# Brief: enclosed automated lens-cementing cell

**Who and why**
- Our plant's automation team builds and maintains this assembly cell for its own line. Cementing lenses by hand gives uneven joints and exposes people to ultraviolet light.
- One seated worker loads glass plates and takes out finished parts. The cell does the rest.

**Work**
- Cement a plano-convex lens (40 mm across, 6 mm thick) on a glass plate (40 x 5 mm), two pairs per cycle, with UV-curing cement.
- Lenses arrive in 56 mm pocket tape to EIA-481, on 330 mm reels of 200.
- Press each lens with 25 to 35 N and centre it on its plate within 0.5 mm.
- Reject missing or badly seated glass before cement is applied.
- The machine's own moves take at most 5 s per cycle, loading excluded.
- Later work may weigh up to 0.5 kg per work holder.

**Operator**
- Loading place no more than 350 mm from the front edge.
- Knee room at least 1,200 mm wide, 450 mm deep and 600 mm high.
- The front edge bears 800 N from someone leaning on it.
- No hand reaches a moving danger point. Safety distances follow ISO 13855.
- UV at the worker's place stays under the daily exposure limit, but the process must be visible.

**Site**
- Clean indoor hall.
- Space: 2.2 m wide, 1.6 m deep, 2.0 m high, doors shut.
- At most 850 kg, rolled into the line and then levelled.
- Supply: 400 V three-phase, 16 A plug, at most 600 W. Air at 6 bar, G1/4 plug.

**Volume and cost**
- Two cells a year.
- Middle price class. Steady quality and repair with our own tools count for more than the lowest price.

# The design

## What the cell has to do

Seven places do work: load and unload, check height, dispense, place the lens, press and tack, cure, inspect. The heaviest loads are 800 N on the shelf, a jammed press, and an emergency stop with the table in mid-move.

## How the work travels, and how hands stay safe

| Choice | Taken | Alternative | Why it loses |
|---|---|---|---|
| Transfer | Rotary dial, nests at 410 mm radius | Line with returning carriers | Each carrier must be located afresh at every precise station |
| Stops | 12, 30° apart | 8, 45° apart | Half as much speed again: about 60 N m to stop even with four nests fewer, against 45 |
| Dial drive | Cam indexer | Servo table | Needs power or a brake to hold position; the cam locks by shape |
| Loading | Two guarded hold-to-run buttons | Light curtain | 2,000 mm/s x 0.145 s = 290 mm from the portals puts it at the shelf's front edge |

Twelve stops put the nests 212 mm apart, which leaves room for dispenser and placer columns at neighbouring stops.

The hood has a V-shaped bay, 710 mm wide and 355 mm deep. The roof runs on over it, since a hand could otherwise reach down to the portals from above. The loading nest stands in it, 270 mm from the shelf's edge. Nests enter and leave the hood through two portals 120 mm wide.

Dial and slides move only while both buttons are held. With 115 ms to stop and 15 ms for the relay, ISO 13855 asks for 1,600 x 0.130 = 208 mm; its 250 mm allowance falls away only because the buttons are guarded. From a button cap's edge to the nearest portal edge there are 215 mm.

## Turning and stopping the dial

The dial is 920 mm across and 20 mm thick. Twelve pockets, 120 mm wide and 16 mm deep, take 0.5 kg m² off its inertia. Plate, nests and clutch ring come to about 5.5 kg m².

- **Index in 1 s:** 5.5 x 2.9 rad/s² = 16 N m.
- **Stop in 115 ms:** 5.5 x 0.94 / 0.115 = 45 N m on a steady ramp, estimated at 49 at the worst moment.
- **With 0.5 kg in every nest:** 6.5 kg m², so about 58 N m.

An overload clutch between indexer and dial lets go at 60 N m, which is 60 / 0.41 = 146 N at a nest. The 0.25 kW motor gives 1.74 x 30 x 0.7 = 37 N m at the cam shaft. Even 60 N m at the dial asks only about 12 there, so a jam frees the clutch before it stalls the motor.

A 32 mm press cylinder gives 483 N at 6 bar. Jammed, it tilts the dial with 483 x 0.41 = 198 N m. Indexer and clutch are bought for 700.

## Pressing glass gently

The cylinder doesn't set the force on the lens. Each press bell slides against a spring of 2.3 N/mm, preloaded by 10 mm and pushed back 2.5 mm more: 2.3 x 12.5 = 29 N. The bell's own 0.3 kg adds 3 N. Its PTFE rim, 36 mm across, meets the lens on a slope of about 0.28. That is above PTFE's friction of 0.1, so the lens slides to the centre. Two UV heads tack the cement while the bells are down.

The nest seat is 40.3 mm across for 2.5 mm, then flares, so it stands 0.8 mm clear of the cement line.

Press, dispenser and placer each stand on an 80 x 80 x 6 tube column. The press's 483 N acts 130 mm from the tube's axis and bends the tube by only about 0.01 mm at its top. At a trial build each column is set to a nest, then its dowel holes are reamed through both pieces at once. That replaces tight tolerances on welded parts.

## Base, hood and pieces

The frame is welded 60 x 60 x 5 tube. If the 12 x 60 shelf bar takes all 800 N at mid-span, it sees 800 x 1,540 / 4 / 7,200 = 43 MPa, against 235 for the steel. The indexer stands on its own bed, on four levelling elements that give 3 mm each way for welding error.

The hood is bolted from 30 mm slotted profile. At two cells a year, sawn bars need no tooling, and the slots hold panes, hinges and switches.

| Pieces | Material | Process and what it asks |
|---|---|---|
| Frame tubes, columns | S235 | Saw, drill, weld, powder coat |
| Deck, 20 mm | 6061-T6 | Laser, drill, ream with the columns |
| Skins, air panel | DC01, 2 mm | Laser and bend; plain outlines |
| Cabinet | S235, 2 and 3 mm | Laser, bend, weld |
| Hood profiles | 6063-T6 | Saw, drill, tap cores, anodise |
| Panes, 6 mm | Tinted PC | Rout, slide into slots |
| Dial, centre plate | 6061-T6 | Face and rout, drill |
| Nest bells | 6061-T6 | Turn, mill notches, nickel, PTFE coat |
| Slide blocks and plates | 6061-T6 | Mill, anodise |
| Press bells, tips | Brass, PTFE | Turn |

Indexer, clutch, gearbox, motor, ball rails, cylinders, tape feeders, dosing valves and controls are bought.

## Cables and hoses

The nests are passive, so nothing electrical crosses to the dial. Leads for the fixed centre plate rise through the indexer's hollow column, 28 mm in bore. The cylinders' hoses and leads run down inside their columns. Three floor ducts keep power, signals and air apart on the way to the cabinet on the right flank and the air panel on the left.

## Building and servicing it

1. Weld and coat the frame.
2. Build indexer, motor and clutch aside on their plate, then set them on the bed.
3. Hang air panel and cabinet; fit the deck.
4. Level the dial; add nests and centre plate.
5. Fit press, dispenser, hood sills, feeders and placer.
6. Lower posts, panes and rails from above; close the roof; hang the doors.
7. Add controls and skins, then test earthing, interlocks and stopping time.

Two side doors and a rear feeder door open the hood. A service door in the base leads to the regulator. All four have coded switches.

## Check against the brief

| Target | Verdict |
|---|---|
| Two pairs, machine time 5 s | To be tested. Placer moves 2.0 s plus cam turn 1.3 s leave 1.7 s for vacuum and settling |
| 25 to 35 N per lens | To be tested. 32 N with the bell's weight, but a spring 10% too strong brings it to the limit of 35. The press rod's thread must then be set for less push-back, which takes off 2.5 N per mm with such a spring |
| Centring 0.5 mm | To be tested. Seat play 0.15, bell play 0.11 and indexer 0.04 make 0.3 mm before setting and nest errors |
| Reject bad seating | To be tested. Height sensors sit one stop before the needles |
| Tape and reels | Met, two feeders for 56 mm tape, with 330 mm reels of 200 |
| 0.5 kg per holder | To be tested. At full speed, 58 N m on a 60 N m clutch would be close, and a slip would let the dial run on in a stop. So the controller, which has no such setting yet, must turn the cam a fifth slower for such work and still take the full 115 ms to stop: 58 x 0.8 = 46 N m, for 0.3 s more per cycle |
| Loading within 350 mm | Met, 270 mm |
| Knee room | Met: about 1,350 wide between castors, 542 deep at the indexer guard, 665 high |
| 800 N on the edge | Met, 43 MPa |
| Safety distance | Missed for a bystander, who can reach the open portals: a tinted door must slide across the bay's mouth to the hood's full height, locked until dial and slides stand still. That adds a door to open and shut at each loading. To be tested for the operator: 215 against 208 mm, if the stop really takes 115 ms |
| UV and view | To be tested. Tinted panes, but open portals. The cure stays on while the worker loads, when the bay's door would be open too: the day's dose at the seat must be worked out, and the cure screened or switched off for loading if it passes the limit |
| Space | Met: 2.00 x 1.45 x 1.75 m |
| 850 kg, rolls and levels | Weight to be tested: an estimated 750 kg. Screw feet level it. Rolling met: if an uneven floor leaves one of the four castors in the air, two on a diagonal can carry up to 850 / 2 = 425 kg each. That would overload castors for 250 kg; these bear 500, and their twin wheels, 75 mm across, keep them 108 mm high |
| 600 W | Met: (144 + 250) / 0.7 = 563 W with the motor at its full rating, which indexing doesn't need: even at the clutch's 60 N m the dial asks only 60 x 0.94 / 0.7 = 81 W of the motor's 250 |
| Supply plugs | Met: CEE inlet for 400 V three-phase, 16 A; air plug G1/4 |
| Two a year | Not settled: no piece needs tooling if the hood's 45° profile comes from stock, which its supplier must still confirm |
| Middle price | Not costed |
| Repair with our own tools | Not shown: our workshop must be checked for 6 and 8 mm reamers and a hook spanner for the levelling elements |

The first weak spot must be cured; the others are trade-offs:

- The buttons protect only the person holding them. A bystander can still reach the open portals.
- Loading time adds to every cycle, since dial and slides stand still while the hands are off the buttons.
- A reel is empty after 200 cycles, about 17 minutes at 5 s.
- The bay walls stand partly on the centre plate, so they must come down before the dial can come out.
- Columns reamed with their deck don't interchange between cells.

## Open portals

The model that follows still lacks the bay's door, and that holds up the cell's release. A single leaf must be at least 710 mm wide, but the hood's front has only 625 mm to the right of the bay and 265 to the left, and the keypad stands 15 mm in front of it. How the door is divided, where its track runs, and how its lock joins the safety circuit have to be worked out.

design.py (build123d, millimetres) builds the pieces and their assembly, and ends with product, the parts list, where each made piece names the folder of its shop programs. Its other words: bodies: what moves as one, the first standing still; joins: how the copies of a body hold; joints: a tree, each at 0 in the pose drawn; flexible: thin and springy; stops: copies that meet at the end of a range; couples: gears, screws, belts and cables; followers: pushed along until they touch; springs: their two ends; cables: drawn only; order: each copy with the way it comes from, and how far; show: about six seconds of the product at work; prop: only held or worked on; pushed: stays until it is moved on; bends: pressed aside as the other moves; yearly: how many are made in a year; spec: the ratings, loads, sizes and flows of such a product; drives: what moves each axis; tools: tool points with their payload; unit: two parts of one bought reducer or screw; tolerances: datums, sizes and fits that matter, by piece. Part 1 of 6:

FILE: design.py
"""Enclosed rotary-table assembly cell: a twelve-stop cam indexer with twin nests, under a hood of slotted profile and dark glazing."""

import math
from collections import namedtuple
from functools import cache

from build123d import *


RIGHT, LEFT, BACK, FRONT, UP, DOWN = Vector(1, 0, 0), Vector(-1, 0, 0), Vector(0, 1, 0), Vector(0, -1, 0), Vector(0, 0, 1), Vector(0, 0, -1)
STANDING = (Align.CENTER, Align.CENTER, Align.MIN)
PITCH = {4: 0.7, 5: 0.8, 6: 1, 8: 1.25, 10: 1.5, 12: 1.75, 16: 2, 20: 2.5}  # ISO metric coarse
CLEARANCE = {4: 4.5, 5: 5.5, 6: 6.6, 8: 9, 10: 11}  # ISO 273 medium
COUNTERBORE = {4: 8, 5: 10, 6: 11, 8: 14}
SKIN_HOLE = 6.5  # for M5 in what is screwed to the weldment: it leaves 0.75 each way
FIT = 0.03  # taken off a shaft that slips into an H7 bore
CLINCH_HOLE = {4: 5.4, 5: 6.4}  # for self-clinching nuts
EDGE_BREAK = 0.4  # at 45 degrees, on the cut edges that a hand meets, unless the piece is tumbled

# Welded frame
WIDTH, DEPTH, SHELF = 1600, 1200, 200
TUBE, TUBE_WALL, TUBE_R = 60, 5, 6
HALF = TUBE / 2
FRAME_LOW, FRAME_TOP = 120, 730
LOW_RAIL, TOP_RAIL = FRAME_LOW + HALF, FRAME_TOP - HALF  # centre lines
OPEN_LOW, OPEN_TOP = FRAME_LOW + TUBE, FRAME_TOP - TUBE
FOOT_T, SHELF_BAR_T = 20, 12
LEG_LOW = FRAME_LOW + FOOT_T
KNEE_Y = 400
BED_RAIL_Y, PEDESTAL_X = 670, (410, 830)
SIDE_X = (HALF, WIDTH - HALF)
CASTOR_PLATE, CASTOR_T, CASTOR_HOLES = (95, 110), 10, (60, 80)
CASTOR_XY = [(x, y) for x in (48, WIDTH - 48) for y in (190, DEPTH - 190)]
CASTOR_D, CASTOR_W, CASTOR_APART, CASTOR_H, CASTOR_TOP_T, CASTOR_TRAIL, CASTOR_TURN = 75, 24, 40, 108, 4, 34, 50  # twin wheels: two castors on a diagonal may carry the whole cell
FOOT_D, FOOT_H, FOOT_STUD = 80, 35, 125
PAD, PAD_T, PAD_HOLE, PAD_WASHER = 50, 12, 11, (8.4, 24, 2)  # the wide hole and washer take up the welding's error
PAD_XY = [(x, y) for x in (TUBE + PAD / 2, WIDTH - TUBE - PAD / 2) for y in (250, 720)] + [(x, SHELF_BAR_T - SHELF + PAD / 2) for x in (480, 780)] + [(x, DEPTH - TUBE - PAD / 2) for x in (250, WIDTH / 2, WIDTH - 250)]
CABLE_WAY, DECK_WAY, RAIL_WAYS_X = 25, 16, (200, 1110, 1240)
DECK_T = 20
DECK = FRAME_TOP + DECK_T

# Skins
SHEET, BEND_R, PANEL_GAP, SEAM = 2, 2, 3, 1
TAB, TAB_T = 30, 8
TAB_YZ = [(y, z) for y in (TUBE + TAB / 2, DEPTH / 2, DEPTH - TUBE - TAB / 2) for z in (OPEN_LOW + TAB / 2, OPEN_TOP - TAB / 2)]
SCREW_ROW = 160
KNEE_SCREWS_X, KNEE_POST_Z = (90, 563, 1037, 1510), (400, 630)
CHEEK_LEG_Y, CHEEK_LEG_Z, CHEEK_RAIL_Y = 45, (SCREW_ROW, 410), (210, 375)
CEILING_TABS, CEILING_X = [(x, y) for x in (TUBE + TAB / 2, WIDTH - TUBE - TAB / 2) for y in (-150, 120, 360)], (430, 800, 1170)
FLOOR_LAP, FLOOR_SCREWS_X, EARTH_Y = 20, (150, 580, 1020, 1450), 500
POWER_DUCT_XY, FLOOR_DUCT_Y, FLOOR_DUCT_X, FLOOR_DUCT_W, DUCT_SCREW_IN = (800, 780), (885, 1040), (220, 1500), 150, 15
REAR_SCREWS_X, RIGHT_SCREWS_Y = (100, 567, 1033, 1500), (840, 1100)
SERVICE_Y, SERVICE_Z = (700, 1020), (218, 612)
SERVICE_HINGE_Y, SERVICE_HINGE_Z, SERVICE_HANDLE = SERVICE_Y[1] - PANEL_GAP / 2, (250, 580), (748, 410)
CATCH_Y, CATCH_PITCH, CATCH_H, CATCH_T = 684, 30, 46, 20  # the catch is a safety switch too, as an arm reaches the clutch through this door
CATCH_LOW = SERVICE_HANDLE[1] - CATCH_H / 2
TAG_Y, TAG_H, TAG_T, TAG_GAP = (706, 728), 9, 7, 3  # the switch's coded actuator, on the pane below it
Grille = namedtuple("Grille", "size cut proud deep")
VENT, VENT_YZ = Grille(255, 224, 12, 20), (440, 490)
KNEE_GRILLE, KNEE_GRILLE_XZ = Grille(125, 100, 6, 10), ((325, 270), (495, 270))
AIR_INLET_XZ, DRAIN_XY, BULKHEAD_HOLE = (105, 300), (170, 990), 16.2

# Hood: slot 6 profile, 30 x 30 and 30 x 60
P, CORNER_R, CORE = 30, 2, 5
SLOT, LIP, SLOT_WIDE, SLOT_STEP, SLOT_DEEP = 6.2, 3, 16.3, 4.5, 9.2
HOOD_TOP, MID_RAIL = 1740, 1530
SILL, EAVES = DECK + P / 2, HOOD_TOP - P / 2  # centre lines
POST = HOOD_TOP - P - DECK
PANE_T, PANE_PLAY, CAP_T, ROOF_T, ROOF_IN = 6, 1.5, 2, 3, 4
END_THREAD, KEY_HOLE, HEAD_SUNK = 20, 5, SLOT_DEEP + 0.3
BAY_X, BAY_HALF, BAY_ANGLE, WEDGE_LEG = 620, 355, 45, 26
BAY_END = BAY_HALF / math.cos(math.radians(BAY_ANGLE)) - WEDGE_LEG
WEDGE_R = WEDGE_LEG / math.tan(math.radians(BAY_ANGLE / 2))
SIDE_SPAN = (2 * P, DEPTH - 2 * P)
LEFT_SPAN, RIGHT_SPAN = (2 * P, BAY_X - BAY_HALF - WEDGE_LEG), (BAY_X + BAY_HALF + WEDGE_LEG, WIDTH - 2 * P)
REAR_SPAN, BAY_SPAN = (P, WIDTH - P), (P, BAY_END)
PORTAL, PORTAL_TOP = (258, 378), 975
INNER_SPAN, OUTER_SPAN = (P, PORTAL[0] - P), (PORTAL[1] + P, BAY_END)
SILL_SCREW_IN = 50
DOOR_GAP, DOOR_Z, DOOR_AJAR, DOOR_SWING = 2, (783, 1512), 3, 180
DOOR_W = (SIDE_SPAN[1] - SIDE_SPAN[0]) / 2 - 2 * DOOR_GAP
HINGE_W, HINGE_H, HINGE_T, HINGE_HOLE = 30, 36, 8, 16
HINGE_Z = (DOOR_Z[0] + 20, DOOR_Z[1] - 20)
HANDLE_PITCH, HANDLE_OUT, HANDLE_Z, FITTING_BASE = 120, 45, 1414, 5
BACK_SPAN = (REAR_SPAN[1] - DOOR_W - 2 * DOOR_GAP, REAR_SPAN[1])  # a third door leads to feeder and dispenser
MULLION_X = BACK_SPAN[0] - P / 2
SWITCH_IN, SWITCH_PITCH, DOOR_WAYS = 75, 22, [(72, 1120), (MULLION_X, 1120)]

# Dial and nests
STOPS = 12
STEP = 360 / STOPS
DIAL_Y, DIAL_D, DIAL_T, DIAL_GAP = 480, 920, 20, 3
DIAL_TOP = DECK + 5
DIAL_LOW = DIAL_TOP - DIAL_T
DIAL_PILOT, DIAL_BOLTS, TARGET_R, TARGET_H = 150, 95, 172, 5.3
RELIEF_R, RELIEF_D, RELIEF_DEEP = 290, 120, 16  # pockets under the centre plate lighten the dial, and leave a spoke to each nest
NEST_R, NEST, NEST_T, TWIN = 410, (140, 80), 12, (-34, 34)
BELL_D, BELL_H = 50, 85
BELL_BORE, BELL_BORE_H, BELL_SPIGOT, BELL_SINK = 30, 69, 16, 5
# The seat holds the glass by the foot of its edge, and flares above that: it stands 0.8 clear of the cement line, and keeps the wet lens within the press bell's reach.
BELL_SEAT, SEAT_D, SEAT_LAND, SEAT_FLARE = 8, 40.3, 2.5, 15  # coated with PTFE, to which the cement doesn't stick
NOTCH_W, NOTCH_DEEP = 20, 9  # through the notches finger and thumb take the part by its edge, and the tacking light reaches the cement
LENS_D, GLASS_T, LENS_EDGE, LENS_T = 40, 5, 3, 6
BELL_TOP = DIAL_TOP + NEST_T + BELL_H
LENS_LOW = BELL_TOP - BELL_SEAT + GLASS_T - DECK  # above the deck
CENTRE_D, CENTRE_T = 720, 15
CENTRE_LOW = DIAL_TOP + 2
CENTRE_TOP = CENTRE_LOW + CENTRE_T
GROOVE_W, GROOVE_H, ACCESS_D = 8, 12, 18
GROOVE_COVER, GROOVE_COVER_Y, GROOVE_COVER_T, GROOVE_COVER_R, GROOVE_SCREWS = (114, 230), -151, 4, 8, (94, 206)

# Dial drive, about the dial's axis
# An index of 1 s takes 16 N m at the dial, and a stop in 115 ms from mid-index 49. The clutch lets go at 60: that is 146 N at the nests, and 670 N on a follower.
# A jammed press tilts the dial with 198 N m, of the 700 that indexer and clutch bear.
CLUTCH_H, CLUTCH_HUB, CLUTCH_BOLTS, CLUTCH_SPIGOT, TRIP_D, TRIP_Z, TRIP_T, TRIP_R = 40, 136, 56, 10, 290, 20, 3, 137
INDEXER_H, INDEXER_PLATE_T, INDEXER_PLATE_X, INDEXER_PLATE_Y, INDEXER_NOSE, INDEXER_WAY = 160, 20, (-175, 235), (-130, 215), 128, 50
LEVEL_D, LEVEL_H, LEVEL_XY = 45, 25, [(x, y) for x in (-150, 150) for y in (-50, 190)]  # 3 each way takes up the welding's error in height and tilt
CLUTCH_LOW = DIAL_LOW - CLUTCH_H
CASE_LOW = CLUTCH_LOW - INDEXER_H
INDEXER_PLATE_LOW = CASE_LOW - INDEXER_PLATE_T
BED_T, BED_TOP = 20, INDEXER_PLATE_LOW - LEVEL_H
BED_X, BED_Y, BED_NOSE = (-245, 250), (-138, 220), 138
CASE_X, CASE_Y, CASE_H, CASE_R, CASE_WALL, CASE_ROOF = 125, (-127, 159), 145, 10, 14, 20
CASE_TOP = CASE_LOW + CASE_H
CASE_SCREWS = [(x, y) for x in (-60, 60) for y in (-119, 151)]
CASE_DOWELS, CASE_DOWEL_D, CASE_DOWEL_OUT = [(-90, -119), (90, 151)], 8, 12  # both are pressed into the housing, and stand out so far
DOWEL_GIVE = 1  # a dowel that only clocks a plate sits in a slot, which points at the pilot or the first dowel and gives so much each way
FLANGE_D, FLANGE_T, FLANGE_PILOT, PILOT_H, HUB_D, HUB_BORE, RACE = 220, 14, 96, 4, 150, 66, 5
COLUMN_D, COLUMN_BORE, COLUMN_TOP_BOLTS, COLUMN_SINK = 60, 28, 22, 3
CAM_Y, CAM_Z, CAM_R, CAM_L, CAM_BORE, DWELL = 88, CASE_LOW + 62, 45, 84, 30, 90
STAR_D, STAR_T, STAR_LOW, STAR_R = 208, 12, CAM_Z + CAM_R + 1, 90
ROLLER_D, ROLLER_H = 19, 11
ROLLER_LOW = CAM_R - ROLLER_H  # from the cam's axis
TRACK_GAP = (0.02, 0.3)
SHAFT_D, SHAFT_X, JOURNAL_D, SHOULDER_X, BOSS_D, COVER_D, COVER_T = 20, (-146, 228), 25, 95, 70, 110, 10
BRACKET_X, BRACKET_Y, BRACKET_T, BRACKET_SCREWS = (-190, -100), 92, 10, [(-112, -80), (-112, 80)]
Key = namedtuple("Key", "x long wide high sunk shaft")  # DIN 6885 A
GEARBOX_X, GEARBOX_RATIO, WORM_UP, GEARBOX_FEET, GEARBOX_LOW, MOTOR_Y = 189, 30, 40, (52, 70), -50, 180
GEARBOX_PAD_T = CAM_Z + GEARBOX_LOW - CASE_LOW  # dressed at assembly until the cam shaft turns freely
DRIVE_KEY = Key(GEARBOX_X, 40, 6, 6, 3.5, SHAFT_D)
MOTOR_D, MOTOR_L, MOTOR_FLANGE, MOTOR_SPIGOT, MOTOR_BOLTS, MOTOR_SHAFT = 138, 213, 105, 70, 42.5, 14  # IEC 71 B14
FLAG_R, FLAG_HUB, FLAG_T, FLAG_ANGLE, FLAG_SCREWS, SENSOR_DROP = 30, 12, 3, 80, (-5, 5), 22
FLAG_CAP_D, FLAG_CAP_BORE, FLAG_CAP_DEEP, FLAG_CAP_H, FLAG_CAP_BOLTS = 92, 66, 20, 32, 39  # the cap over the turning flag
SENSOR_GAP = 2  # for switches that see steel at 4 and aluminium at 1.6
TRIP_GAP = 3  # the clutch's disc lifts out of the switch's range from here

# Stations: x along the dial's rim, y outward from the nest, z up from the deck
CHECK_AT, DISPENSE_AT, PLACE_AT, PRESS_AT, CURE_AT, INSPECT_AT = 2, 3, 4, 6, 8, 10
PILLAR, PILLAR_WALL, PILLAR_R, PILLAR_Y, PILLAR_TOP, PLATE_T = 80, 6, 9, 90, 376, 15
BASE_X, BASE_Y, BASE_SCREWS, PILLAR_WAY_Y = 80, (62, 202), (124, 104), 145
PILLAR_SCREW_X, PILLAR_SCREW_Z, PILLAR_DOWEL_Z, PILLAR_WAY, HEAD_BACK, HEAD_NOSE = (-26, 26), (160, 260, 320), 290, 36, 178, 36
FACE_Y, FACE_Z, HEAD_Y = PILLAR_Y - PLATE_T, (130, 340), -30
GUIDE, GUIDE_H, GUIDE_PITCH, CARRIAGE_HOLES, CARRIAGE_L = 15, 28, 60, 26, 61.4  # profile rail 15
UPRIGHT_RAIL, UPRIGHT_RAIL_Z, REACH_RAIL, REACH_RAIL_X = 200, 235, 260, -64
CARRIAGE_Y = FACE_Y - GUIDE_H
BLOCK_X, BLOCK_Y, BLOCK_Z, TOOL_SHANK = 50, -18, (260, 305), 16
BLOCK_MID = sum(BLOCK_Z) / 2
PRESS_STROKE, DISPENSE_STROKE, REACH_STROKE, LIFT_STROKE = 100, 50, 150, 50
REACH_SPARE = 5  # the cylinder runs so far past each stop: the stops set the places of picking and placing, each by itself
REACH_BARREL = REACH_STROKE + 2 * REACH_SPARE
DAMPER_D, DAMPER_L, DAMPER_Z, DAMPER_OUT, STOP_BLOCK, STOP_BLOCK_Y, STOP_SCREWS = 10, 55, 315, 10, (24, 20), 28, (-6, 6)
PUNCH_D, PUNCH_H, PUNCH_BELL, PUNCH_CUP = 30, 50, 26, 6
TIP_D, TIP_RIM, TIP_H, TIP_BODY, TIP_CUP = 40, 36, 16, 9, 4  # the rim meets the lens on a slope of 0.28, against 0.1 of friction for PTFE
PUNCH_PLAY, PUNCH_GIVE, PUNCH_BACK = 0.06, 6, 2.5  # each bell slides in the block; a lens pushes it back so far
SPRING_WIRE, SPRING_D, SPRING_COILS, SPRING_FREE, SPRING_FITTED = 1.6, 21, 4, 32, 22  # 2.3 N/mm: 23 N at rest, 29 N on the lens
ISO_CAP, ISO_SQUARE, ISO_BODY, ISO_HOLES, ISO_COLLAR = 28, 47, 194, 32.5, 30  # ISO 15552, bore 32
ROUND_NOSE, ROUND_BODY, NOSE_T = 16, 52, 8  # ISO 6432, bore 16, held by its nose nut in a plate so thick
ISO_NUT, ROUND_NUT, ROD_TRIM = 5, 3.2, 3  # the rod's thread sets a tool's height by so much each way, and a nut locks it
PLACER_Y, BEAM_X, BEAM_Z = -45, (-222, 111), (245, 335)
BEAM_MID = sum(BEAM_Z) / 2
CROSS_X, CROSS_Z, LUG_Y, LUG_H, LUG_SCREWS = 35, (225, 325), 20, 50, (-15, 15)
CROSS_Y = CARRIAGE_Y - PLATE_T
LIFT_W, LIFT_D, LIFT_Z, LIFT_RODS, LIFT_SCREWS_X, LIFT_SCREWS_Z = 64, 33, (229, 325), (-22, 22), (-12.5, 12.5), (240, 315)
LIFT_Y = CROSS_Y - LIFT_D / 2
ARM_X, ARM_Y, ARM_TOP, ARM_T, ARM_SCREWS = 25, (-94, 28), 219, 12, (-12, 12)
# The lenses come clean in pocket tape, EIA-481, 200 to a reel: none touches another, or slides on its face.
TAPE_W, TAPE_T, POCKET_PITCH, POCKET_D, POCKET_DEEP, LANE_LENSES = 56, 0.5, 44, LENS_D + 0.6, 7, 4
REEL_D, REEL_W, REEL_PACK, REEL_ARBOR, REEL_X = 330, 61, 320, 13, 320
FEEDER_X, FEEDER_W, FEEDER_TOP, FEEDER_SCREWS, FEEDER_WAY = (-60, 480), 66, LENS_LOW + POCKET_DEEP - TAPE_T, (60, 360), (300, 100)
REEL_Z = FEEDER_TOP + REEL_PACK / 2 + TAPE_T / 2
CHUTE_END, CHUTE_W, CHUTE_Z, CHUTE_NOTCH = 630, 60, (33, 47), 165  # the empty tape leaves the hood behind the cabinet
TANK_XY, TANK_D, TANK_H, TANK_SCREWS, TANK_WAY = (1150, 1090), 100, 200, (-35, 35), 90  # just inside the feeder door
TACK_Z, TACK_T = LENS_LOW + 1, 15  # two UV heads fix the lenses while the bells still hold them centred
PROBE_Y, PROBE_TOP, PROBE_T, PROBE_HALF, PROBE_D = -100, 200, 10, 52, 18

# Operator's shelf
CONTROL_HOLE, CONTROL_WAY, PLATE = 22.3, 54, 2  # IEC 60947-5-1
CONTROL_X, CONTROL_PITCH, CONTROL_Y = 1155, 82, (-140, -78)
FRONT_ROW = [(CONTROL_X + k * CONTROL_PITCH, CONTROL_Y[0]) for k in range(5)]
BACK_ROW = [(CONTROL_X + k * CONTROL_PITCH, CONTROL_Y[1]) for k in range(1, 5)]
STOP_XY, STOP_DISC = (1085, CONTROL_Y[0]), 60
BUTTONS_XY, SELECTORS_XY, FAULT_LAMP_XY = FRONT_ROW[:3] + BACK_ROW[1:], [FRONT_ROW[4], BACK_ROW[0]], FRONT_ROW[3]
DESK_OUTLINE = [(1040, -178), (1545, -178), (1545, -40), (1190, -40), (1190, -100), (1040, -100)]
DESK_SCREWS = [(1049, -169), (1536, -169), (1536, -49), (1199, -49)]
START_XY, START_PLATE, START_SCREWS = [(BAY_X + side * 325, -136) for side in (-1, 1)], 76, 60
LIGHT_XY, LIGHT_D, POLE_D, POLE_TOP, LIGHT_BASE, LIGHT_TIER, LIGHT_BOLTS = (143, -57), 70, 25, 394, 27, 55, 27
KEYPAD_XY, KEYPAD_FOOT, KEYPAD_FOOT_T, KEYPAD_BOLTS = (1110, -48), (100, 64), 6, (76, 40)
KEYPAD_POST, KEYPAD_WALL, KEYPAD_R = 45, 4, 5
KEYPAD_W, KEYPAD_Y, KEYPAD_Z, KEYPAD_LIP, LID_SHEET = 195, (-44, 33), (231, 496), 20, 3
KEYPAD_MID = sum(KEYPAD_Z) / 2
KEYPAD_SCREWS, TEXT_PANEL, TEXT_CUT, TEXT_UP, DISPLAY, DISPLAY_UP = (174, 236), (144, 180), (135, 171), 17, (104, 28), 46
LID_SCREWS = [(x * KEYPAD_SCREWS[0] / 2, z * KEYPAD_SCREWS[1] / 2) for x in (-1, 0, 1) for z in (-1, 0, 1) if x or z]
KEYPAD_LUG, KEYPAD_LUG_T = 20, 5  # for the middle screws at top and bottom
SIGNAL, SIGNAL_WALL, SIGNAL_R, SIGNAL_H, SIGNAL_Y, SIGNAL_X, SIGNAL_LAMPS = 55, 3, 4, 276, 202, (-36, 36), (225, 173)
LEGEND, LEGEND_T, LEGEND_UP = (18, 12), 1, 24  # a blank plate over each lamp
PLUG_H, PLUG_SCREWS, PLUG_WAY = 20, (-15, 15), 12

# Control cabinet, from its lower front corner at the frame, and air panel
CABINET_D, CABINET_H, END_T = 310, 765, 3
CABINET_L, CABINET_LIP, REBATE, REBATE_LIP = 800, 40, 14, 16
SEAL_W, SEAL_H, SEAL_SQUEEZE = 10, 14, 2
HANGER_Y, HANGER_LEG_Z, HANGER_HOLE, HANGER_WASHER = (32, 715), 220, 8, (6.4, 18, 1.6)  # the shell hangs on four bolts of its own
FAN, FAN_XZ = Grille(165, 136, 10, 60), (200, 645)
OUTLET, OUTLET_XZ, ISOLATOR_XZ, MAINS_XZ = Grille(165, 136, 10, 20), (200, 130), (200, 640), (200, 330)
MAINS_D, MAINS_FLANGE, MAINS_FLANGE_T, MAINS_HOLES = 50, 75, 6, 60  # IEC 60309 inlet 16 A
SHELL_STUD_XZ, DOOR_STUD_YZ, EARTH_SPOT = (270, 240), (690, 240), 20  # earth studs, and the spot that is kept bare of paint under each lug
CABINET_SCREWS_Y, CHASSIS_Y, CHASSIS_OUT = (120, 375, 630), (60, 690), 24
ENTRY_Y, ENTRY_Z, ENTRY_D, EARTH_YZ = 745, (400, 240), 50, (600, 85)
DIN_Y, DIN_Z, DIN_SCREWS, DIN_H, DUCT_W, DUCT_H, DUCT_PITCH = (75, 675), (480, 320, 160), (90, 660), 7.5, 40, 60, 15  # EN 60715 rail
CABINET_HINGE_Y, CABINET_HINGE_Z, LATCH_Y = CABINET_L - CABINET_LIP - PANEL_GAP / 2, (120, 645), 75
AIR_Y, AIR_X, AIR_SCREWS_Y, AIR_WAY = (770, 1125), 150, (800, 1040), (800, 420)
REGULATOR_YZ = (990, 300)
BOWL_WAY_X, BOWL_WAY_Y = (75, 135), (955, 1095)  # the filter's bowl drops 60 through the ledge, and comes up behind the regulator
DUMP_YZ, VALVES_YZ, HUB_YZ, VALVE_PITCH, HUB_PITCH = (880, 300), (950, 560), (950, 420), 18, 22


# ---------------------------------------------------------------- features

Bore = namedtuple("Bore", "at along d depth through tap thread pitch sink sink_depth cone reamed matched", defaults=(False, 0, 0, 0, 0, 0, 0, False, False))


def hole(at, along, d, wall):
    return Bore(Vector(at), along, d, wall, True)


def clear(at, along, m, wall, sunk=0):
    """A screw's clearance hole, counterbored so deep."""
    return Bore(Vector(at), along, CLEARANCE[m], wall, True, sink=COUNTERBORE[m] if sunk else 0, sink_depth=sunk)


def countersunk(at, along, m, wall, sunk=0):
    """The head's top lies so deep."""
    head = round(2.24 * m, 1)
    return Bore(Vector(at), along, CLEARANCE[m], wall, True, sink={5: 13.5, 6: 15.5}[m] if sunk else 0, sink_depth=sunk, cone=head)


def tapped(at, along, m, thread, through=True, pitch=None):
    pitch = pitch or PITCH[m]
    return Bore(Vector(at), along, round(m - pitch + 0.01, 1), thread + (0 if through else 2 * pitch), through, m, thread, pitch)


def clinched(at, along, m):
    """A sheet's hole for a self-clinching nut, from the side of the screw's head."""
    return hole(at, along, CLINCH_HOLE[m], SHEET)


def reamed(at, along, d, depth, through=True):
    return Bore(Vector(at), along, d, depth, through, reamed=True)


def matched(at, along, d, wall):
    """A dowel's hole that is drilled and reamed through two pieces at once, when they are set and screwed together."""
    return Bore(Vector(at), along, d, wall, True, reamed=True, matched=True)


def drill(holes):
    """Cuts the holes into the piece that is being built."""
    for kind in dict.fromkeys(h[2:] for h in holes):
        h = Bore(None, None, *kind)
        with Locations(*[Plane(g.at, z_dir=g.along) for g in holes if g[2:] == kind]):
            rim = max(h.sink, h.cone)
            floor = h.sink_depth - (rim - h.cone) / 2 if h.cone else h.sink_depth
            for d, depth in ((h.d, h.depth), (h.tap, h.thread), (h.sink, floor)):
                if d:
                    Cylinder(d / 2, depth, align=STANDING, mode=Mode.SUBTRACT)
            if h.cone:
                with Locations((0, 0, floor)):
                    Cone(rim / 2, h.d / 2, (rim - h.d) / 2, align=STANDING, mode=Mode.SUBTRACT)


def block(x, y, z, mode=Mode.ADD):
    with Locations((min(x), min(y), min(z))):
        Box(abs(x[1] - x[0]), abs(y[1] - y[0]), abs(z[1] - z[0]), align=(Align.MIN,) * 3, mode=mode)


def rod(d, length, at=(0, 0, 0), along=UP, mode=Mode.ADD):
    with Locations(Plane(Vector(at), z_dir=along)):
        Cylinder(d / 2, length, align=STANDING, mode=mode)


def hexagon(flats, z, high):
    with BuildSketch(Plane.XY.offset(z)) as nut:
        RegularPolygon(flats / 2, 6, major_radius=False)
    extrude(nut.sketch, high)


def spin(profile):
    """Revolves a half section of (diameter, height) points about Z."""
    with BuildSketch(Plane.XZ) as section:
        with BuildLine():
            Polyline([(d / 2, z) for d, z in profile], close=True)
        make_face()
    revolve(section.sketch, Axis.Z)


def slab(points, thick, plane=Plane.XY, r=0, mode=Mode.ADD):
    """Extrudes an outline along its plane's normal, with its corners rounded."""
    with BuildSketch(plane) as shape:
        with BuildLine():
            Polyline(points, close=True)
        make_face()
        if r:
            fillet(shape.vertices(), r)
    extrude(shape.sketch, thick, dir=plane.z_dir, mode=mode)


def break_edges(piece, axis):
    """Chamfers all edges of a piece's two end faces along that axis."""
    faces = piece.faces().filter_by(axis).sort_by(axis)
    chamfer(faces[0].edges() + faces[-1].edges(), EDGE_BREAK)


def oblong(u, v):
    return [(u[0], v[0]), (u[1], v[0]), (u[1], v[1]), (u[0], v[1])]


def about(size, middle=0):
    return middle - size / 2, middle + size / 2


def square(size, middle=(0, 0)):
    return oblong(about(size, middle[0]), about(size, middle[1]))


def grid(u, v, middle=(0, 0)):
    return [(a, b) for a in about(u, middle[0]) for b in about(v, middle[1])]


def polar(r, angle):
    return r * math.cos(math.radians(angle)), r * math.sin(math.radians(angle))


def circle(r, count, start=0):
    return [polar(r, start + 360 * k / count) for k in range(count)]


def length(span):
    return span[1] - span[0]


def plate(points, thick, holes=(), plane=Plane.XY, r=2):
    with BuildPart() as piece:
        slab(points, thick, plane, r)
        drill(holes)
    return piece.part


def tube(plane, long, holes=(), size=TUBE, wall=TUBE_WALL, r=TUBE_R):
    with BuildPart() as piece:
        with BuildSketch(plane):
            RectangleRounded(size, size, r)
            RectangleRounded(size - 2 * wall, size - 2 * wall, r - wall, mode=Mode.SUBTRACT)
        extrude(amount=long)
        drill(holes)
    return piece.part


Fold = namedtuple("Fold", "plane path long")  # bent sheet: the corners of its middle line, and its length along the bends


def fold(f):
    with BuildSketch(f.plane) as section:
        with BuildLine():
            FilletPolyline(f.path, radius=BEND_R + SHEET / 2)
        trace(line_width=SHEET)
    extrude(section.sketch, f.long, dir=f.plane.z_dir)


def folded(f, holes=()):
    with BuildPart() as piece:
        fold(f)
        drill(holes)
    return piece.part


# ---------------------------------------------------------------- frames of reference

def facing(at, way):
    """The place of a piece whose z points that way."""
    return Plane(Vector(at), z_dir=way).location


def spot(frame, *at):
    return (frame * Pos(*at)).position


def heading(frame, way):
    return spot(frame, way) - frame.position


def station(k):
    return Pos(BAY_X, DIAL_Y, DECK) * Rot(0, 0, 180 + k * STEP) * Pos(0, NEST_R, 0)


def swung(axis, angle):
    return Pos(axis) * Rot(0, 0, angle) * Pos(-axis)


INDEXER = Pos(BAY_X, DIAL_Y, 0)
CAM_AXIS = INDEXER * Pos(0, CAM_Y, CAM_Z)
MOTOR = INDEXER * Pos(GEARBOX_X, MOTOR_Y, CAM_Z + WORM_UP) * Rot(90, 0, 0) * Rot(0, 0, -90)
PRESS, DISPENSER = station(PRESS_AT), station(DISPENSE_AT)
PLACER = station(PLACE_AT) * Pos(PLACER_Y, REACH_STROKE, 0) * Rot(0, 0, 90)
PILLARS, UPRIGHTS = [PRESS, DISPENSER, PLACER], [PRESS, DISPENSER]
PROBES = [station(k) for k in (CHECK_AT, CURE_AT, INSPECT_AT)]
LANES, TANK = [PLACER * Pos(0, PLACER_Y + y, 0) for y in TWIN], Pos(*TANK_XY, DECK)
KEYPAD, LIGHT, CABINET = Pos(*KEYPAD_XY, DECK), Pos(*LIGHT_XY, DECK), Pos(WIDTH, 0, FRAME_LOW)
SIGNALS = [Pos(BAY_X + x, SIGNAL_Y, CENTRE_TOP) for x in SIGNAL_X]
# Hood walls: x runs along the wall's centre line
LEFT_WALL, RIGHT_WALL = Pos(P / 2, 0, 0) * Rot(0, 0, 90), Pos(WIDTH - P / 2, DEPTH, 0) * Rot(0, 0, -90)
FRONT_WALL, REAR_WALL = Pos(0, P / 2, 0), Pos(0, DEPTH - P / 2, 0)
SIDE_WALLS = [LEFT_WALL, RIGHT_WALL]
BAY_WALLS = [Pos(BAY_X, BAY_HALF, 0) * Rot(0, 0, -90 + side * BAY_ANGLE) * Pos(0, side * P / 2, 0) for side in (-1, 1)]
DOOR_WALLS, HINGE_S = [LEFT_WALL, LEFT_WALL, REAR_WALL], (SIDE_SPAN[0] + DOOR_GAP / 2, SIDE_SPAN[1] - DOOR_GAP / 2, BACK_SPAN[1] - DOOR_GAP / 2)
DOOR_AXES = [spot(wall, s, P / 2 + HINGE_T, 0) for wall, s in zip(DOOR_WALLS, HINGE_S)]
DOORS = [LEFT_WALL, swung(DOOR_AXES[1], -DOOR_AJAR) * LEFT_WALL, REAR_WALL]
DOOR_START = (SIDE_SPAN[0] + DOOR_GAP, SIDE_SPAN[1] - DOOR_GAP - DOOR_W, BACK_SPAN[0] + DOOR_GAP)
ROOF_SCREWS = [wall * Pos(s, 0, HOOD_TOP) for wall, s in [(w, s) for w in SIDE_WALLS for s in (250, DEPTH - 250)] + [(REAR_WALL, 400), (REAR_WALL, WIDTH - 400), (FRONT_WALL, 130), (FRONT_WALL, 1270)] + [(w, 250) for w in BAY_WALLS]]


def sill_stations(span):
    """Where a sill is screwed down, from its start."""
    long = length(span)
    count = 1 if long < 2 * SILL_SCREW_IN else 2 if long < 600 else 3
    return [long / 2] if count == 1 else [SILL_SCREW_IN + k * (long - 2 * SILL_SCREW_IN) / (count - 1) for k in range(count)]


def sill_points(sills):
    return [spot(wall, span[0] + s, 0, 0) for wall, span in sills for s in sill_stations(span)]


REAR_SILL_SCREWS = [100, 560, 1040, 1440]
DECK_SILLS = [(w, SIDE_SPAN) for w in SIDE_WALLS] + [(FRONT_WALL, LEFT_SPAN), (FRONT_WALL, RIGHT_SPAN)] + [(w, OUTER_SPAN) for w in BAY_WALLS]
DECK_SILL_POINTS = sill_points(DECK_SILLS) + [spot(REAR_WALL, REAR_SPAN[0] + s, 0, 0) for s in REAR_SILL_SCREWS]
CENTRE_SILL_POINTS = sill_points([(w, INNER_SPAN) for w in BAY_WALLS])


# ---------------------------------------------------------------- welded frame

def front_leg_holes(inward):
    return [tapped((inward.X * HALF, CHEEK_LEG_Y - HALF, z - LEG_LOW), -inward, 5, TUBE_WALL) for z in CHEEK_LEG_Z]


def underside_holes(stations):
    return [tapped((x - TUBE, 0, -HALF), UP, 5, TUBE_WALL) for x in stations]


def low_rail_holes(inward):
    return [tapped((inward.X * HALF, y - TUBE, SCREW_ROW - LOW_RAIL), -inward, 5, TUBE_WALL) for y in CHEEK_RAIL_Y]


def air_panel_holes(start):
    return [tapped((HALF, y - start, 0), LEFT, 5, TUBE_WALL) for y in AIR_SCREWS_Y]


def cabinet_holes(start):
    return [tapped((HALF, y - start, 0), LEFT, 5, TUBE_WALL) for y in CABINET_SCREWS_Y + RIGHT_SCREWS_Y] + [tapped((HALF, y - start, 0), LEFT, 6, TUBE_WALL) for y in HANGER_Y if y > start]


TOP_RAIL_START, CROSS = SHELF_BAR_T - SHELF, WIDTH - 2 * TUBE
LEFT_LEG_HOLES, RIGHT_LEG_HOLES = front_leg_holes(RIGHT), front_leg_holes(LEFT) + [tapped((HALF, HANGER_Y[0] - HALF, HANGER_LEG_Z - LEG_LOW), LEFT, 6, TUBE_WALL)]
LEFT_TOP_RAIL_HOLES, RIGHT_TOP_RAIL_HOLES = air_panel_holes(TOP_RAIL_START), cabinet_holes(TOP_RAIL_START)
FRAME_EARTH_HOLES = [tapped((0, EARTH_Y - TUBE, HALF), DOWN, 5, TUBE_WALL)]
LEFT_LOW_RAIL_HOLES, RIGHT_LOW_RAIL_HOLES = low_rail_holes(RIGHT) + air_panel_holes(TUBE), low_rail_holes(LEFT) + cabinet_holes(TUBE) + FRAME_EARTH_HOLES
FRONT_RAIL_HOLES = [hole((x - TUBE, -HALF, 0), BACK, CABLE_WAY, TUBE) for x in RAIL_WAYS_X] + underside_holes(CEILING_X)
KNEE_RAIL_HOLES = [tapped((x - TUBE, -HALF, SCREW_ROW - LOW_RAIL), BACK, 5, TUBE_WALL) for x in KNEE_SCREWS_X] + underside_holes(FLOOR_SCREWS_X)
REAR_RAIL_HOLES = [tapped((x - TUBE, HALF, 0), FRONT, 5, TUBE_WALL) for x in REAR_SCREWS_X] + underside_holes(FLOOR_SCREWS_X)
KNEE_POST_HOLES = [tapped((0, -HALF, z - OPEN_LOW), BACK, 5, TUBE_WALL) for z in KNEE_POST_Z]
FOOT_PLATE_HOLES = [tapped((0, 0, FOOT_T), DOWN, 16, FOOT_T)]
CASTOR_PLATE_HOLES = [tapped((x, y, CASTOR_T), DOWN, 8, CASTOR_T) for x, y in grid(*CASTOR_HOLES)]
DECK_PAD_HOLES = [hole((0, 0, PAD_T), DOWN, PAD_HOLE, PAD_T)]
TAB_HOLES = [tapped((0, 0, TAB_T), DOWN, 5, TAB_T)]
BED_HOLES = [hole((x, y, BED_T), DOWN, PAD_HOLE, BED_T) for x, y in LEVEL_XY]


def make_rear_leg():
    return tube(Plane.XY, FRAME_TOP - LEG_LOW)


def make_left_leg():
    return tube(Plane.XY, OPEN_TOP - LEG_LOW, LEFT_LEG_HOLES)


def make_right_leg():
    return tube(Plane.XY, OPEN_TOP - LEG_LOW, RIGHT_LEG_HOLES)


def make_left_top_rail():
    return tube(Plane.ZX, DEPTH - TUBE - TOP_RAIL_START, LEFT_TOP_RAIL_HOLES)


def make_right_top_rail():
    return tube(Plane.ZX, DEPTH - TUBE - TOP_RAIL_START, RIGHT_TOP_RAIL_HOLES)


def make_left_low_rail():
    return tube(Plane.ZX, DEPTH - 2 * TUBE, LEFT_LOW_RAIL_HOLES)


def make_right_low_rail():
    return tube(Plane.ZX, DEPTH - 2 * TUBE, RIGHT_LOW_RAIL_HOLES)


def make_front_rail():
    return tube(Plane.YZ, CROSS, FRONT_RAIL_HOLES)


def make_knee_rail():
    return tube(Plane.YZ, CROSS, KNEE_RAIL_HOLES)


def make_bed_rail():
    return tube(Plane.YZ, CROSS)


def make_rear_rail():
    return tube(Plane.YZ, CROSS, REAR_RAIL_HOLES)


def make_knee_post():
    return tube(Plane.XY, FRAME_TOP - OPEN_LOW, KNEE_POST_HOLES)


def make_pedestal_post():
    return tube(Plane.XY, BED_TOP - BED_T - OPEN_LOW)


def make_shelf_bar():
    with BuildPart() as bar:
        block((0, WIDTH), about(SHELF_BAR_T), about(TUBE))
        break_edges(bar, Axis.Y)
    return bar.part


def make_foot_plate():
    return plate(square(TUBE), FOOT_T, FOOT_PLATE_HOLES, r=TUBE_R)


def make_castor_plate():
    return plate(oblong(*map(about, CASTOR_PLATE)), CASTOR_T, CASTOR_PLATE_HOLES, r=5)


def make_deck_pad():
    return plate(square(PAD), PAD_T, DECK_PAD_HOLES)


def make_tab():
    return plate(square(TAB), TAB_T, TAB_HOLES)


def make_bed():
    (left, right), (nose, back), knee = BED_X, BED_Y, KNEE_Y - DIAL_Y
    with BuildPart() as bed:
        slab([(-BED_NOSE + 3, nose + 3), (BED_NOSE - 3, nose + 3), (BED_NOSE - 3, knee + 1), (right, knee + 1), (right, back), (left, back), (left, knee + 1), (-BED_NOSE + 3, knee + 1)], BED_T, r=1)
        break_edges(bed, Axis.Z)
        rod(INDEXER_WAY, BED_T, mode=Mode.SUBTRACT)
        drill(BED_HOLES)
    return bed.part


# ---------------------------------------------------------------- deck and skins

def deck_hole(kind, at, *sizes):
    return kind((at.X, at.Y, DECK_T), DOWN, *sizes, DECK_T)


BASE_MID = sum(BASE_Y) / 2
BASE_POINTS, BASE_DOWELS = grid(*BASE_SCREWS, (0, BASE_MID)), [(x, BASE_MID) for x in about(BASE_SCREWS[0])]
START_POINTS = [p for middle in START_XY for p in grid(START_SCREWS, START_SCREWS, middle)]
LIGHT_POINTS = circle(LIGHT_BOLTS, 3, 90)
FEEDER_WAYS = [spot(PLACER, FEEDER_WAY[0], PLACER_Y + side * FEEDER_WAY[1]) for side in (-1, 1)]
FEEDER_POINTS, TANK_POINTS = [spot(lane, x, 0) for lane in LANES for x in FEEDER_SCREWS], [spot(TANK, x, 0) for x in TANK_SCREWS]
DECK_WAYS = [LIGHT.position, KEYPAD.position, *FEEDER_WAYS, spot(TANK, TANK_WAY, 0), *map(Vector, DOOR_WAYS)]
DECK_HOLES = ([tapped((x, y, 0), UP, 8, 14, False) for x, y in PAD_XY]
              + [deck_hole(tapped, at, 5) for at in DECK_SILL_POINTS]
              + [deck_hole(tapped, Vector(p), 4) for p in DESK_SCREWS + START_POINTS]
              + [deck_hole(tapped, spot(LIGHT, *p), 4) for p in LIGHT_POINTS]
              + [deck_hole(tapped, spot(KEYPAD, *p), 6) for p in grid(*KEYPAD_BOLTS)]
              + [deck_hole(clear, at, 6) for at in FEEDER_POINTS + TANK_POINTS]
              + [deck_hole(tapped, spot(f, *p), 8) for f in PILLARS for p in BASE_POINTS]
              + [deck_hole(matched, spot(f, *p), 8) for f in PILLARS for p in BASE_DOWELS]
              + [deck_hole(hole, at, DECK_WAY) for at in DECK_WAYS])


def make_deck():
    with BuildPart() as deck:
        with BuildSketch():
            with Locations((WIDTH / 2, (DEPTH - SHELF) / 2)):
                RectangleRounded(WIDTH, DEPTH + SHELF, 2)
            with Locations((BAY_X, DIAL_Y)):
                Circle(DIAL_D / 2 + DIAL_GAP, mode=Mode.SUBTRACT)
        extrude(amount=DECK_T)
        break_edges(deck, Axis.Z)
        with BuildSketch():
            with Locations(FRONT_ROW[0], STOP_XY, *START_XY):
                Circle(CONTROL_WAY / 2)
            with Locations(*[(x, sum(CONTROL_Y) / 2) for x, _ in BACK_ROW]):
                SlotCenterToCenter(length(CONTROL_Y), CONTROL_WAY, 90)
            with Locations(*[(p.X, p.Y) for p in (spot(f, 0, PILLAR_WAY_Y) for f in PILLARS)]):
                Circle(PILLAR_WAY / 2)
        extrude(amount=DECK_T, mode=Mode.SUBTRACT)
        drill(DECK_HOLES)
    return deck.part


def cut_holes(plane, points, d, thick=SHEET):
    """Round holes that are cut with a sheet's outline."""
    with Locations(*[plane * Pos(*p) for p in points]):
        Cylinder(d / 2, thick, align=STANDING, mode=Mode.SUBTRACT)


XZ = Plane(origin=(0, 0, 0), x_dir=RIGHT, z_dir=FRONT)  # x, z as drawn; grows toward the front
SERVICE_HANDLE_YZ = [(SERVICE_HANDLE[0], z) for z in about(HANDLE_PITCH, SERVICE_HANDLE[1])]
CATCH_YZ = [(CATCH_Y, z) for z in about(CATCH_PITCH, SERVICE_HANDLE[1])]
KNEE_XZ = [(x, SCREW_ROW) for x in KNEE_SCREWS_X] + [(x, z) for x in (TUBE + HALF, WIDTH - TUBE - HALF) for z in KNEE_POST_Z]
CHEEK_YZ = [(CHEEK_LEG_Y, z) for z in CHEEK_LEG_Z] + [(y, SCREW_ROW) for y in CHEEK_RAIL_Y]
CEILING_XY = CEILING_TABS + [(x, HALF) for x in CEILING_X]
FLOOR_XY = [(x, y) for x in FLOOR_SCREWS_X for y in (KNEE_Y + HALF, DEPTH - HALF)]
FLOOR_DUCT_XY = [(POWER_DUCT_XY[0] + s, POWER_DUCT_XY[1]) for s in DIN_SCREWS] + [(x, y) for y in FLOOR_DUCT_Y for x in (FLOOR_DUCT_X[0] + DUCT_SCREW_IN, FLOOR_DUCT_X[1] - DUCT_SCREW_IN)]
FLOOR_PANEL_HOLES = [clinched((x, y, SHEET), DOWN, 5) for x, y in FLOOR_DUCT_XY]
REAR_XZ = [(x, z) for x in REAR_SCREWS_X for z in (LOW_RAIL, TOP_RAIL)]
RIGHT_YZ = [(y, z) for y in RIGHT_SCREWS_Y for z in (LOW_RAIL, TOP_RAIL)]
CEILING_LOW, GUARD_LOW, GUARD_FLANGE = OPEN_TOP - SHEET, BED_TOP - BED_T, 26
KNEE_TOP = CEILING_LOW - SEAM
GUARD_XZ = [(BAY_X + side * (BED_NOSE + GUARD_FLANGE - 10), z) for side in (-1, 1) for z in (GUARD_LOW + 40, CEILING_LOW - 25)]
KNEE_PANEL_HOLES = [clinched((x, -SHEET, z), BACK, 5) for x, z in GUARD_XZ]


def make_left_panel():
    with BuildPart() as panel:
        slab(oblong((TUBE + PANEL_GAP, DEPTH - TUBE - PANEL_GAP), (OPEN_LOW + PANEL_GAP, OPEN_TOP - PANEL_GAP)), SHEET, Plane.YZ, 2)
        slab(oblong(SERVICE_Y, SERVICE_Z), SHEET, Plane.YZ, 2, Mode.SUBTRACT)
        break_edges(panel, Axis.X)
        slab(square(VENT.cut, VENT_YZ), SHEET, Plane.YZ, 1, Mode.SUBTRACT)
        cut_holes(Plane.YZ, TAB_YZ, SKIN_HOLE)
        cut_holes(Plane.YZ, CATCH_YZ + [(SERVICE_HINGE_Y + HINGE_HOLE, z) for z in SERVICE_HINGE_Z], CLEARANCE[5])
    return panel.part


def make_knee_panel():
    (left, right), (start, end) = about(2 * BED_NOSE - 2 * SHEET, BAY_X), (TUBE + SEAM, WIDTH - TUBE - SEAM)
    with BuildPart() as panel:
        slab([(start, FRAME_LOW + 2), (end, FRAME_LOW + 2), (end, KNEE_TOP), (right, KNEE_TOP), (right, GUARD_LOW - SEAM), (left, GUARD_LOW - SEAM), (left, KNEE_TOP), (start, KNEE_TOP)], SHEET, XZ, 1)
        break_edges(panel, Axis.Y)
        for middle in KNEE_GRILLE_XZ:
            slab(square(KNEE_GRILLE.cut, middle), SHEET, XZ, 1, Mode.SUBTRACT)
        cut_holes(XZ, KNEE_XZ, SKIN_HOLE)
        drill(KNEE_PANEL_HOLES)
    return panel.part


def make_knee_cheek():
    with BuildPart() as panel:
        slab(oblong((TUBE_R, KNEE_Y - SHEET - SEAM), (FRAME_LOW + 2, KNEE_TOP)), SHEET, Plane.YZ, 2)
        break_edges(panel, Axis.X)
        cut_holes(Plane.YZ, CHEEK_YZ, SKIN_HOLE)
    return panel.part


def make_ceiling():
    half, nose = [(TUBE + SEAM, TOP_RAIL_START + SEAM), (TUBE + SEAM, KNEE_Y - SEAM)], DIAL_Y + BED_Y[0] + SHEET
    left, right = about(2 * BED_NOSE - 2 * SHEET, BAY_X)
    with BuildPart() as ceiling:
        slab(half + [(left, KNEE_Y - SEAM), (left, nose), (right, nose), (right, KNEE_Y - SEAM)] + [(WIDTH - x, y) for x, y in half[::-1]], SHEET, r=1)
        break_edges(ceiling, Axis.Z)
        cut_holes(Plane.XY, CEILING_XY, SKIN_HOLE)
    return ceiling.part


def make_floor_panel():
    edge, (near, far), castor = TUBE - FLOOR_LAP, about(CASTOR_PLATE[1] + 4, CASTOR_XY[1][1]), CASTOR_XY[1][0] + CASTOR_PLATE[0] / 2 + 2
    half = [(edge, KNEE_Y + 10), (edge, near), (castor, near), (castor, far), (edge, far), (edge, DEPTH - TUBE - 2), (TUBE + 2, DEPTH - TUBE - 2), (TUBE + 2, DEPTH - 10)]
    with BuildPart() as floor:
        slab(half + [(WIDTH - x, y) for x, y in half[::-1]], SHEET, r=2)
        break_edges(floor, Axis.Z)
        cut_holes(Plane.XY, FLOOR_XY, SKIN_HOLE)
        cut_holes(Plane.XY, [DRAIN_XY], BULKHEAD_HOLE)
        drill(FLOOR_PANEL_HOLES)
    return floor.part


GUARD_X, GUARD_Y = BED_NOSE - SHEET / 2, (DIAL_Y + BED_Y[0] + SHEET / 2, KNEE_Y - 1.5 * SHEET)
INDEXER_GUARD = Fold(Plane.XY, [(-BED_NOSE - GUARD_FLANGE, GUARD_Y[1]), (-GUARD_X, GUARD_Y[1]), (-GUARD_X, GUARD_Y[0]), (GUARD_X, GUARD_Y[0]), (GUARD_X, GUARD_Y[1]), (BED_NOSE + GUARD_FLANGE, GUARD_Y[1])], KNEE_TOP - GUARD_LOW)


def make_indexer_guard():
    with BuildPart() as guard:
        fold(INDEXER_GUARD)
        break_edges(guard, Axis.Z)
        cut_holes(XZ.offset(SHEET - KNEE_Y), [(x - BAY_X, z - GUARD_LOW) for x, z in GUARD_XZ], CLEARANCE[5])
    return guard.part


def make_rear_panel():
    with BuildPart() as panel:
        slab(oblong((HALF, WIDTH - HALF), (FRAME_LOW + 10, FRAME_TOP - 10)), SHEET, XZ, 2)
        break_edges(panel, Axis.Y)
        cut_holes(XZ, REAR_XZ, SKIN_HOLE)
        cut_holes(XZ, [AIR_INLET_XZ], BULKHEAD_HOLE)
    return panel.part


def make_right_panel():
    with BuildPart() as panel:
        slab(oblong((CABINET_L + 2, DEPTH - HALF), (FRAME_LOW + 10, FRAME_TOP - 10)), SHEET, Plane.YZ, 2)
        break_edges(panel, Axis.X)
        cut_holes(Plane.YZ, RIGHT_YZ, SKIN_HOLE)
    return panel.part


SERVICE_PANE_HOLES = [clear((y, z, PANE_T), DOWN, 5, PANE_T) for y, z in SERVICE_HANDLE_YZ + [(SERVICE_HINGE_Y - HINGE_HOLE, z) for z in SERVICE_HINGE_Z]]


def make_service_pane():
    return plate(oblong(*[(a + PANEL_GAP, b - PANEL_GAP) for a, b in (SERVICE_Y, SERVICE_Z)]), PANE_T, SERVICE_PANE_HOLES)

def make_strike_plate():
    y, z = SERVICE_HANDLE
    low, high = about(HANDLE_PITCH + 20, z)
    with BuildPart() as strike:
        slab([(y + 9, low), (y + 9, high), (y - 9, high), (y - 9, z + 12), (SERVICE_Y[0] + 6, z + 12), (SERVICE_Y[0] + 6, z - 12), (y - 9, z - 12), (y - 9, low)], SHEET, Plane.YZ, 2)
        cut_holes(Plane.YZ, SERVICE_HANDLE_YZ, CLEARANCE[5])
    return strike.part


# ---------------------------------------------------------------- hood

def slot(middle, angle):
    """The corners of a T-slot in the face at middle, whose outward normal has that angle, in anticlockwise order."""
    half = [(0, SLOT / 2), (LIP, SLOT / 2), (LIP, SLOT_WIDE / 2), (SLOT_STEP, SLOT_WIDE / 2), (SLOT_DEEP, SLOT_WIDE / 2 - SLOT_DEEP + SLOT_STEP)]
    points = [Vector(-deep, -side) for deep, side in half] + [Vector(-deep, side) for deep, side in half[::-1]]
    return [(p.X, p.Y) for p in (Vector(middle) + q.rotate(Axis.Z, angle) for q in points)]


def arc(middle, r, start, end, count):
    return [(middle[0] + x, middle[1] + y) for x, y in (polar(r, start + (end - start) * k / count) for k in range(count + 1))]


def slotted(cells):
    """The outline of a profile one cell wide and so many long."""
    x, y, middles = P / 2, cells * P / 2, [P * (k - (cells - 1) / 2) for k in range(cells)]
    half = [p for m in middles for p in slot((x, m), 0)] + [(x, y, CORNER_R)] + slot((0, y), 90) + [(-x, y, CORNER_R)]
    return half + [(-p[0], -p[1], *p[2:]) for p in half]


Profile = namedtuple("Profile", "outline cores voids")  # corners as (x, y) or (x, y, radius)
VOID = [(12, 4), (9, 4), (4, 9), (-4, 9), (-9, 4), (-12, 4)]
SINGLE = Profile(slotted(1), [(0, 0)], [])
DOUBLE = Profile(slotted(2), [(0, y) for y in about(P)], [VOID + [(-x, -y) for x, y in VOID]])
WEDGE_MIDDLE = (WEDGE_LEG, WEDGE_R)
WEDGE_FACES = [(arc(WEDGE_MIDDLE, WEDGE_R - P / 2, angle, angle, 1)[0], normal) for angle, normal in ((-90, 0), (-90 - BAY_ANGLE, 180 - BAY_ANGLE))]
WEDGE = Profile([(0, 0, WEDGE_R - 1), (WEDGE_LEG, 0)] + slot(*WEDGE_FACES[0]) + [(WEDGE_LEG, P), (P * math.tan(math.radians(BAY_ANGLE / 2)), P, WEDGE_R - P - 1)]
                + arc(WEDGE_MIDDLE, WEDGE_R - P, -90 - BAY_ANGLE, 0, 1)[:1] + slot(*WEDGE_FACES[1]) + [polar(WEDGE_LEG, 180 - BAY_ANGLE)],
                arc(WEDGE_MIDDLE, WEDGE_R - P / 2, -90 - BAY_ANGLE / 2, 0, 1)[:1], [])


@cache
def section(name):
    profile = {"single": SINGLE, "double": DOUBLE, "wedge": WEDGE}[name]
    with BuildSketch() as face:
        Polygon([p[:2] for p in profile.outline], align=None)
        for x, y, r in (p for p in profile.outline if len(p) == 3):
            fillet(face.vertices().sort_by_distance((x, y))[0], r)
        with Locations(*profile.cores):
            Circle(CORE / 2, mode=Mode.SUBTRACT)
        for void in profile.voids:
            Polygon(void, align=None, mode=Mode.SUBTRACT)
    return face.sketch


def profile(name, plane, long, holes):
    with BuildPart() as piece:
        with BuildSketch(plane):
            add(section(name))
        extrude(amount=long)
        drill(holes)
    return piece.part


def rail(span, holes):
    return profile("single", Plane.YZ, length(span), holes)


def core_thread(at, along):
    return tapped(at, along, 6, END_THREAD, False)


def rail_ends(span):
    return [core_thread((0, 0, 0), RIGHT), core_thread((length(span), 0, 0), LEFT)]


def held_down(stations):
    """Sunk below the slot's floor, so that the pane stands on the floor and not on the screw."""
    return [countersunk((s, 0, P / 2), DOWN, 5, P, HEAD_SUNK) for s in stations]


def sill_holes(span):
    return rail_ends(span) + held_down(sill_stations(span))


def through_bolt(at, along):
    return countersunk(Vector(at) - along * (P / 2), along, 6, P, HEAD_SUNK)


def key_holes(foot, levels):
    """The holes through which a hexagon key reaches the rails' fasteners."""
    return [hole((-P / 2, 0, z - foot), RIGHT, KEY_HOLE, P) for z in levels]


LEFT_EAVES_SPAN, RIGHT_EAVES_SPAN, SIDE_EAVES_SPAN = (P, LEFT_SPAN[1]), (RIGHT_SPAN[0], WIDTH - P), (CAP_T, DEPTH - CAP_T)
DOOR_SPAN, DOOR_RAIL_Z, LINTEL, INNER_SILL = (P, DOOR_W - P), (DOOR_Z[0] + P / 2, DOOR_Z[1] - P / 2), PORTAL_TOP - P / 2, CENTRE_TOP + P / 2
EAVES_DOWN, EAVES_ACROSS = (1.5 * P, DEPTH - 1.5 * P), (P / 2, DEPTH - P / 2)
MULLION_S, PROBE_POST = MULLION_X - REAR_SPAN[0], DECK + PROBE_TOP - CENTRE_TOP
CORNER_POST_HOLES = ([hole((-P / 2, -P / 2, z - DECK), RIGHT, KEY_HOLE, P) for z in (SILL, MID_RAIL)] + [hole(Vector(0, 0, z - DECK) - way * P, way, KEY_HOLE, P) for z in (SILL, MID_RAIL) for way in (BACK, FRONT)]
                     + [core_thread((0, P / 2, POST), DOWN)])
FRONT_STILE_HOLES = key_holes(DECK, (SILL, MID_RAIL))
WEDGE_POST_HOLES = [hole((*middle, z - DECK), -Vector(polar(1, normal)), KEY_HOLE, 1.5 * P) for middle, normal in WEDGE_FACES for z in (SILL, MID_RAIL, EAVES)]
APEX_STILE_HOLES = key_holes(CENTRE_TOP, (INNER_SILL, MID_RAIL, EAVES))
INNER_JAMB_HOLES, OUTER_JAMB_HOLES = key_holes(CENTRE_TOP, (INNER_SILL, LINTEL)), key_holes(DECK, (SILL, LINTEL))
DOOR_STILE_HOLES = key_holes(DOOR_Z[0], DOOR_RAIL_Z)
MULLION_HOLES = [core_thread((0, 0, 0), UP), core_thread((0, 0, POST - P), DOWN)] + key_holes(DECK + P, [MID_RAIL])
PROBE_POST_HOLES = [core_thread((0, y, z), way) for y in about(P) for z, way in ((0, UP), (PROBE_POST, DOWN))]
SIDE_SILL_HOLES, LEFT_SILL_HOLES, RIGHT_SILL_HOLES, INNER_SILL_HOLES, OUTER_SILL_HOLES = map(sill_holes, (SIDE_SPAN, LEFT_SPAN, RIGHT_SPAN, INNER_SPAN, OUTER_SPAN))
SIDE_RAIL_HOLES, LEFT_RAIL_HOLES, RIGHT_RAIL_HOLES, BAY_RAIL_HOLES, BACK_RAIL_HOLES = map(rail_ends, (SIDE_SPAN, LEFT_SPAN, RIGHT_SPAN, BAY_SPAN, BACK_SPAN))
LEFT_EAVES_HOLES, RIGHT_EAVES_HOLES, LINTEL_HOLES, DOOR_RAIL_HOLES = map(rail_ends, (LEFT_EAVES_SPAN, RIGHT_EAVES_SPAN, PORTAL, DOOR_SPAN))
SIDE_EAVES_HOLES = [through_bolt((s - CAP_T, 0, 0), way) for way, stations in ((DOWN, EAVES_DOWN), (FRONT, EAVES_ACROSS)) for s in stations]
REAR_SILL_HOLES = rail_ends(REAR_SPAN) + held_down(REAR_SILL_SCREWS) + [through_bolt((MULLION_S, 0, 0), UP)]
REAR_EAVES_HOLES = rail_ends(REAR_SPAN) + [through_bolt((MULLION_S, 0, 0), DOWN)]


def make_corner_post():
    return profile("double", Plane.XY, POST, CORNER_POST_HOLES)


def make_front_stile():
    return profile("single", Plane.XY, POST, FRONT_STILE_HOLES)


def make_wedge_post():
    return profile("wedge", Plane.XY, HOOD_TOP - DECK, WEDGE_POST_HOLES)


def make_apex_stile():
    return profile("single", Plane.XY, HOOD_TOP - CENTRE_TOP, APEX_STILE_HOLES)


def make_inner_jamb():
    return profile("single", Plane.XY, PORTAL_TOP - CENTRE_TOP, INNER_JAMB_HOLES)


def make_outer_jamb():
    return profile("single", Plane.XY, PORTAL_TOP - DECK, OUTER_JAMB_HOLES)


def make_mullion():
    return profile("single", Plane.XY, POST - P, MULLION_HOLES)


def make_door_stile():
    return profile("single", Plane.XY, length(DOOR_Z), DOOR_STILE_HOLES)


def make_side_sill():
    return rail(SIDE_SPAN, SIDE_SILL_HOLES)


def make_left_sill():
    return rail(LEFT_SPAN, LEFT_SILL_HOLES)
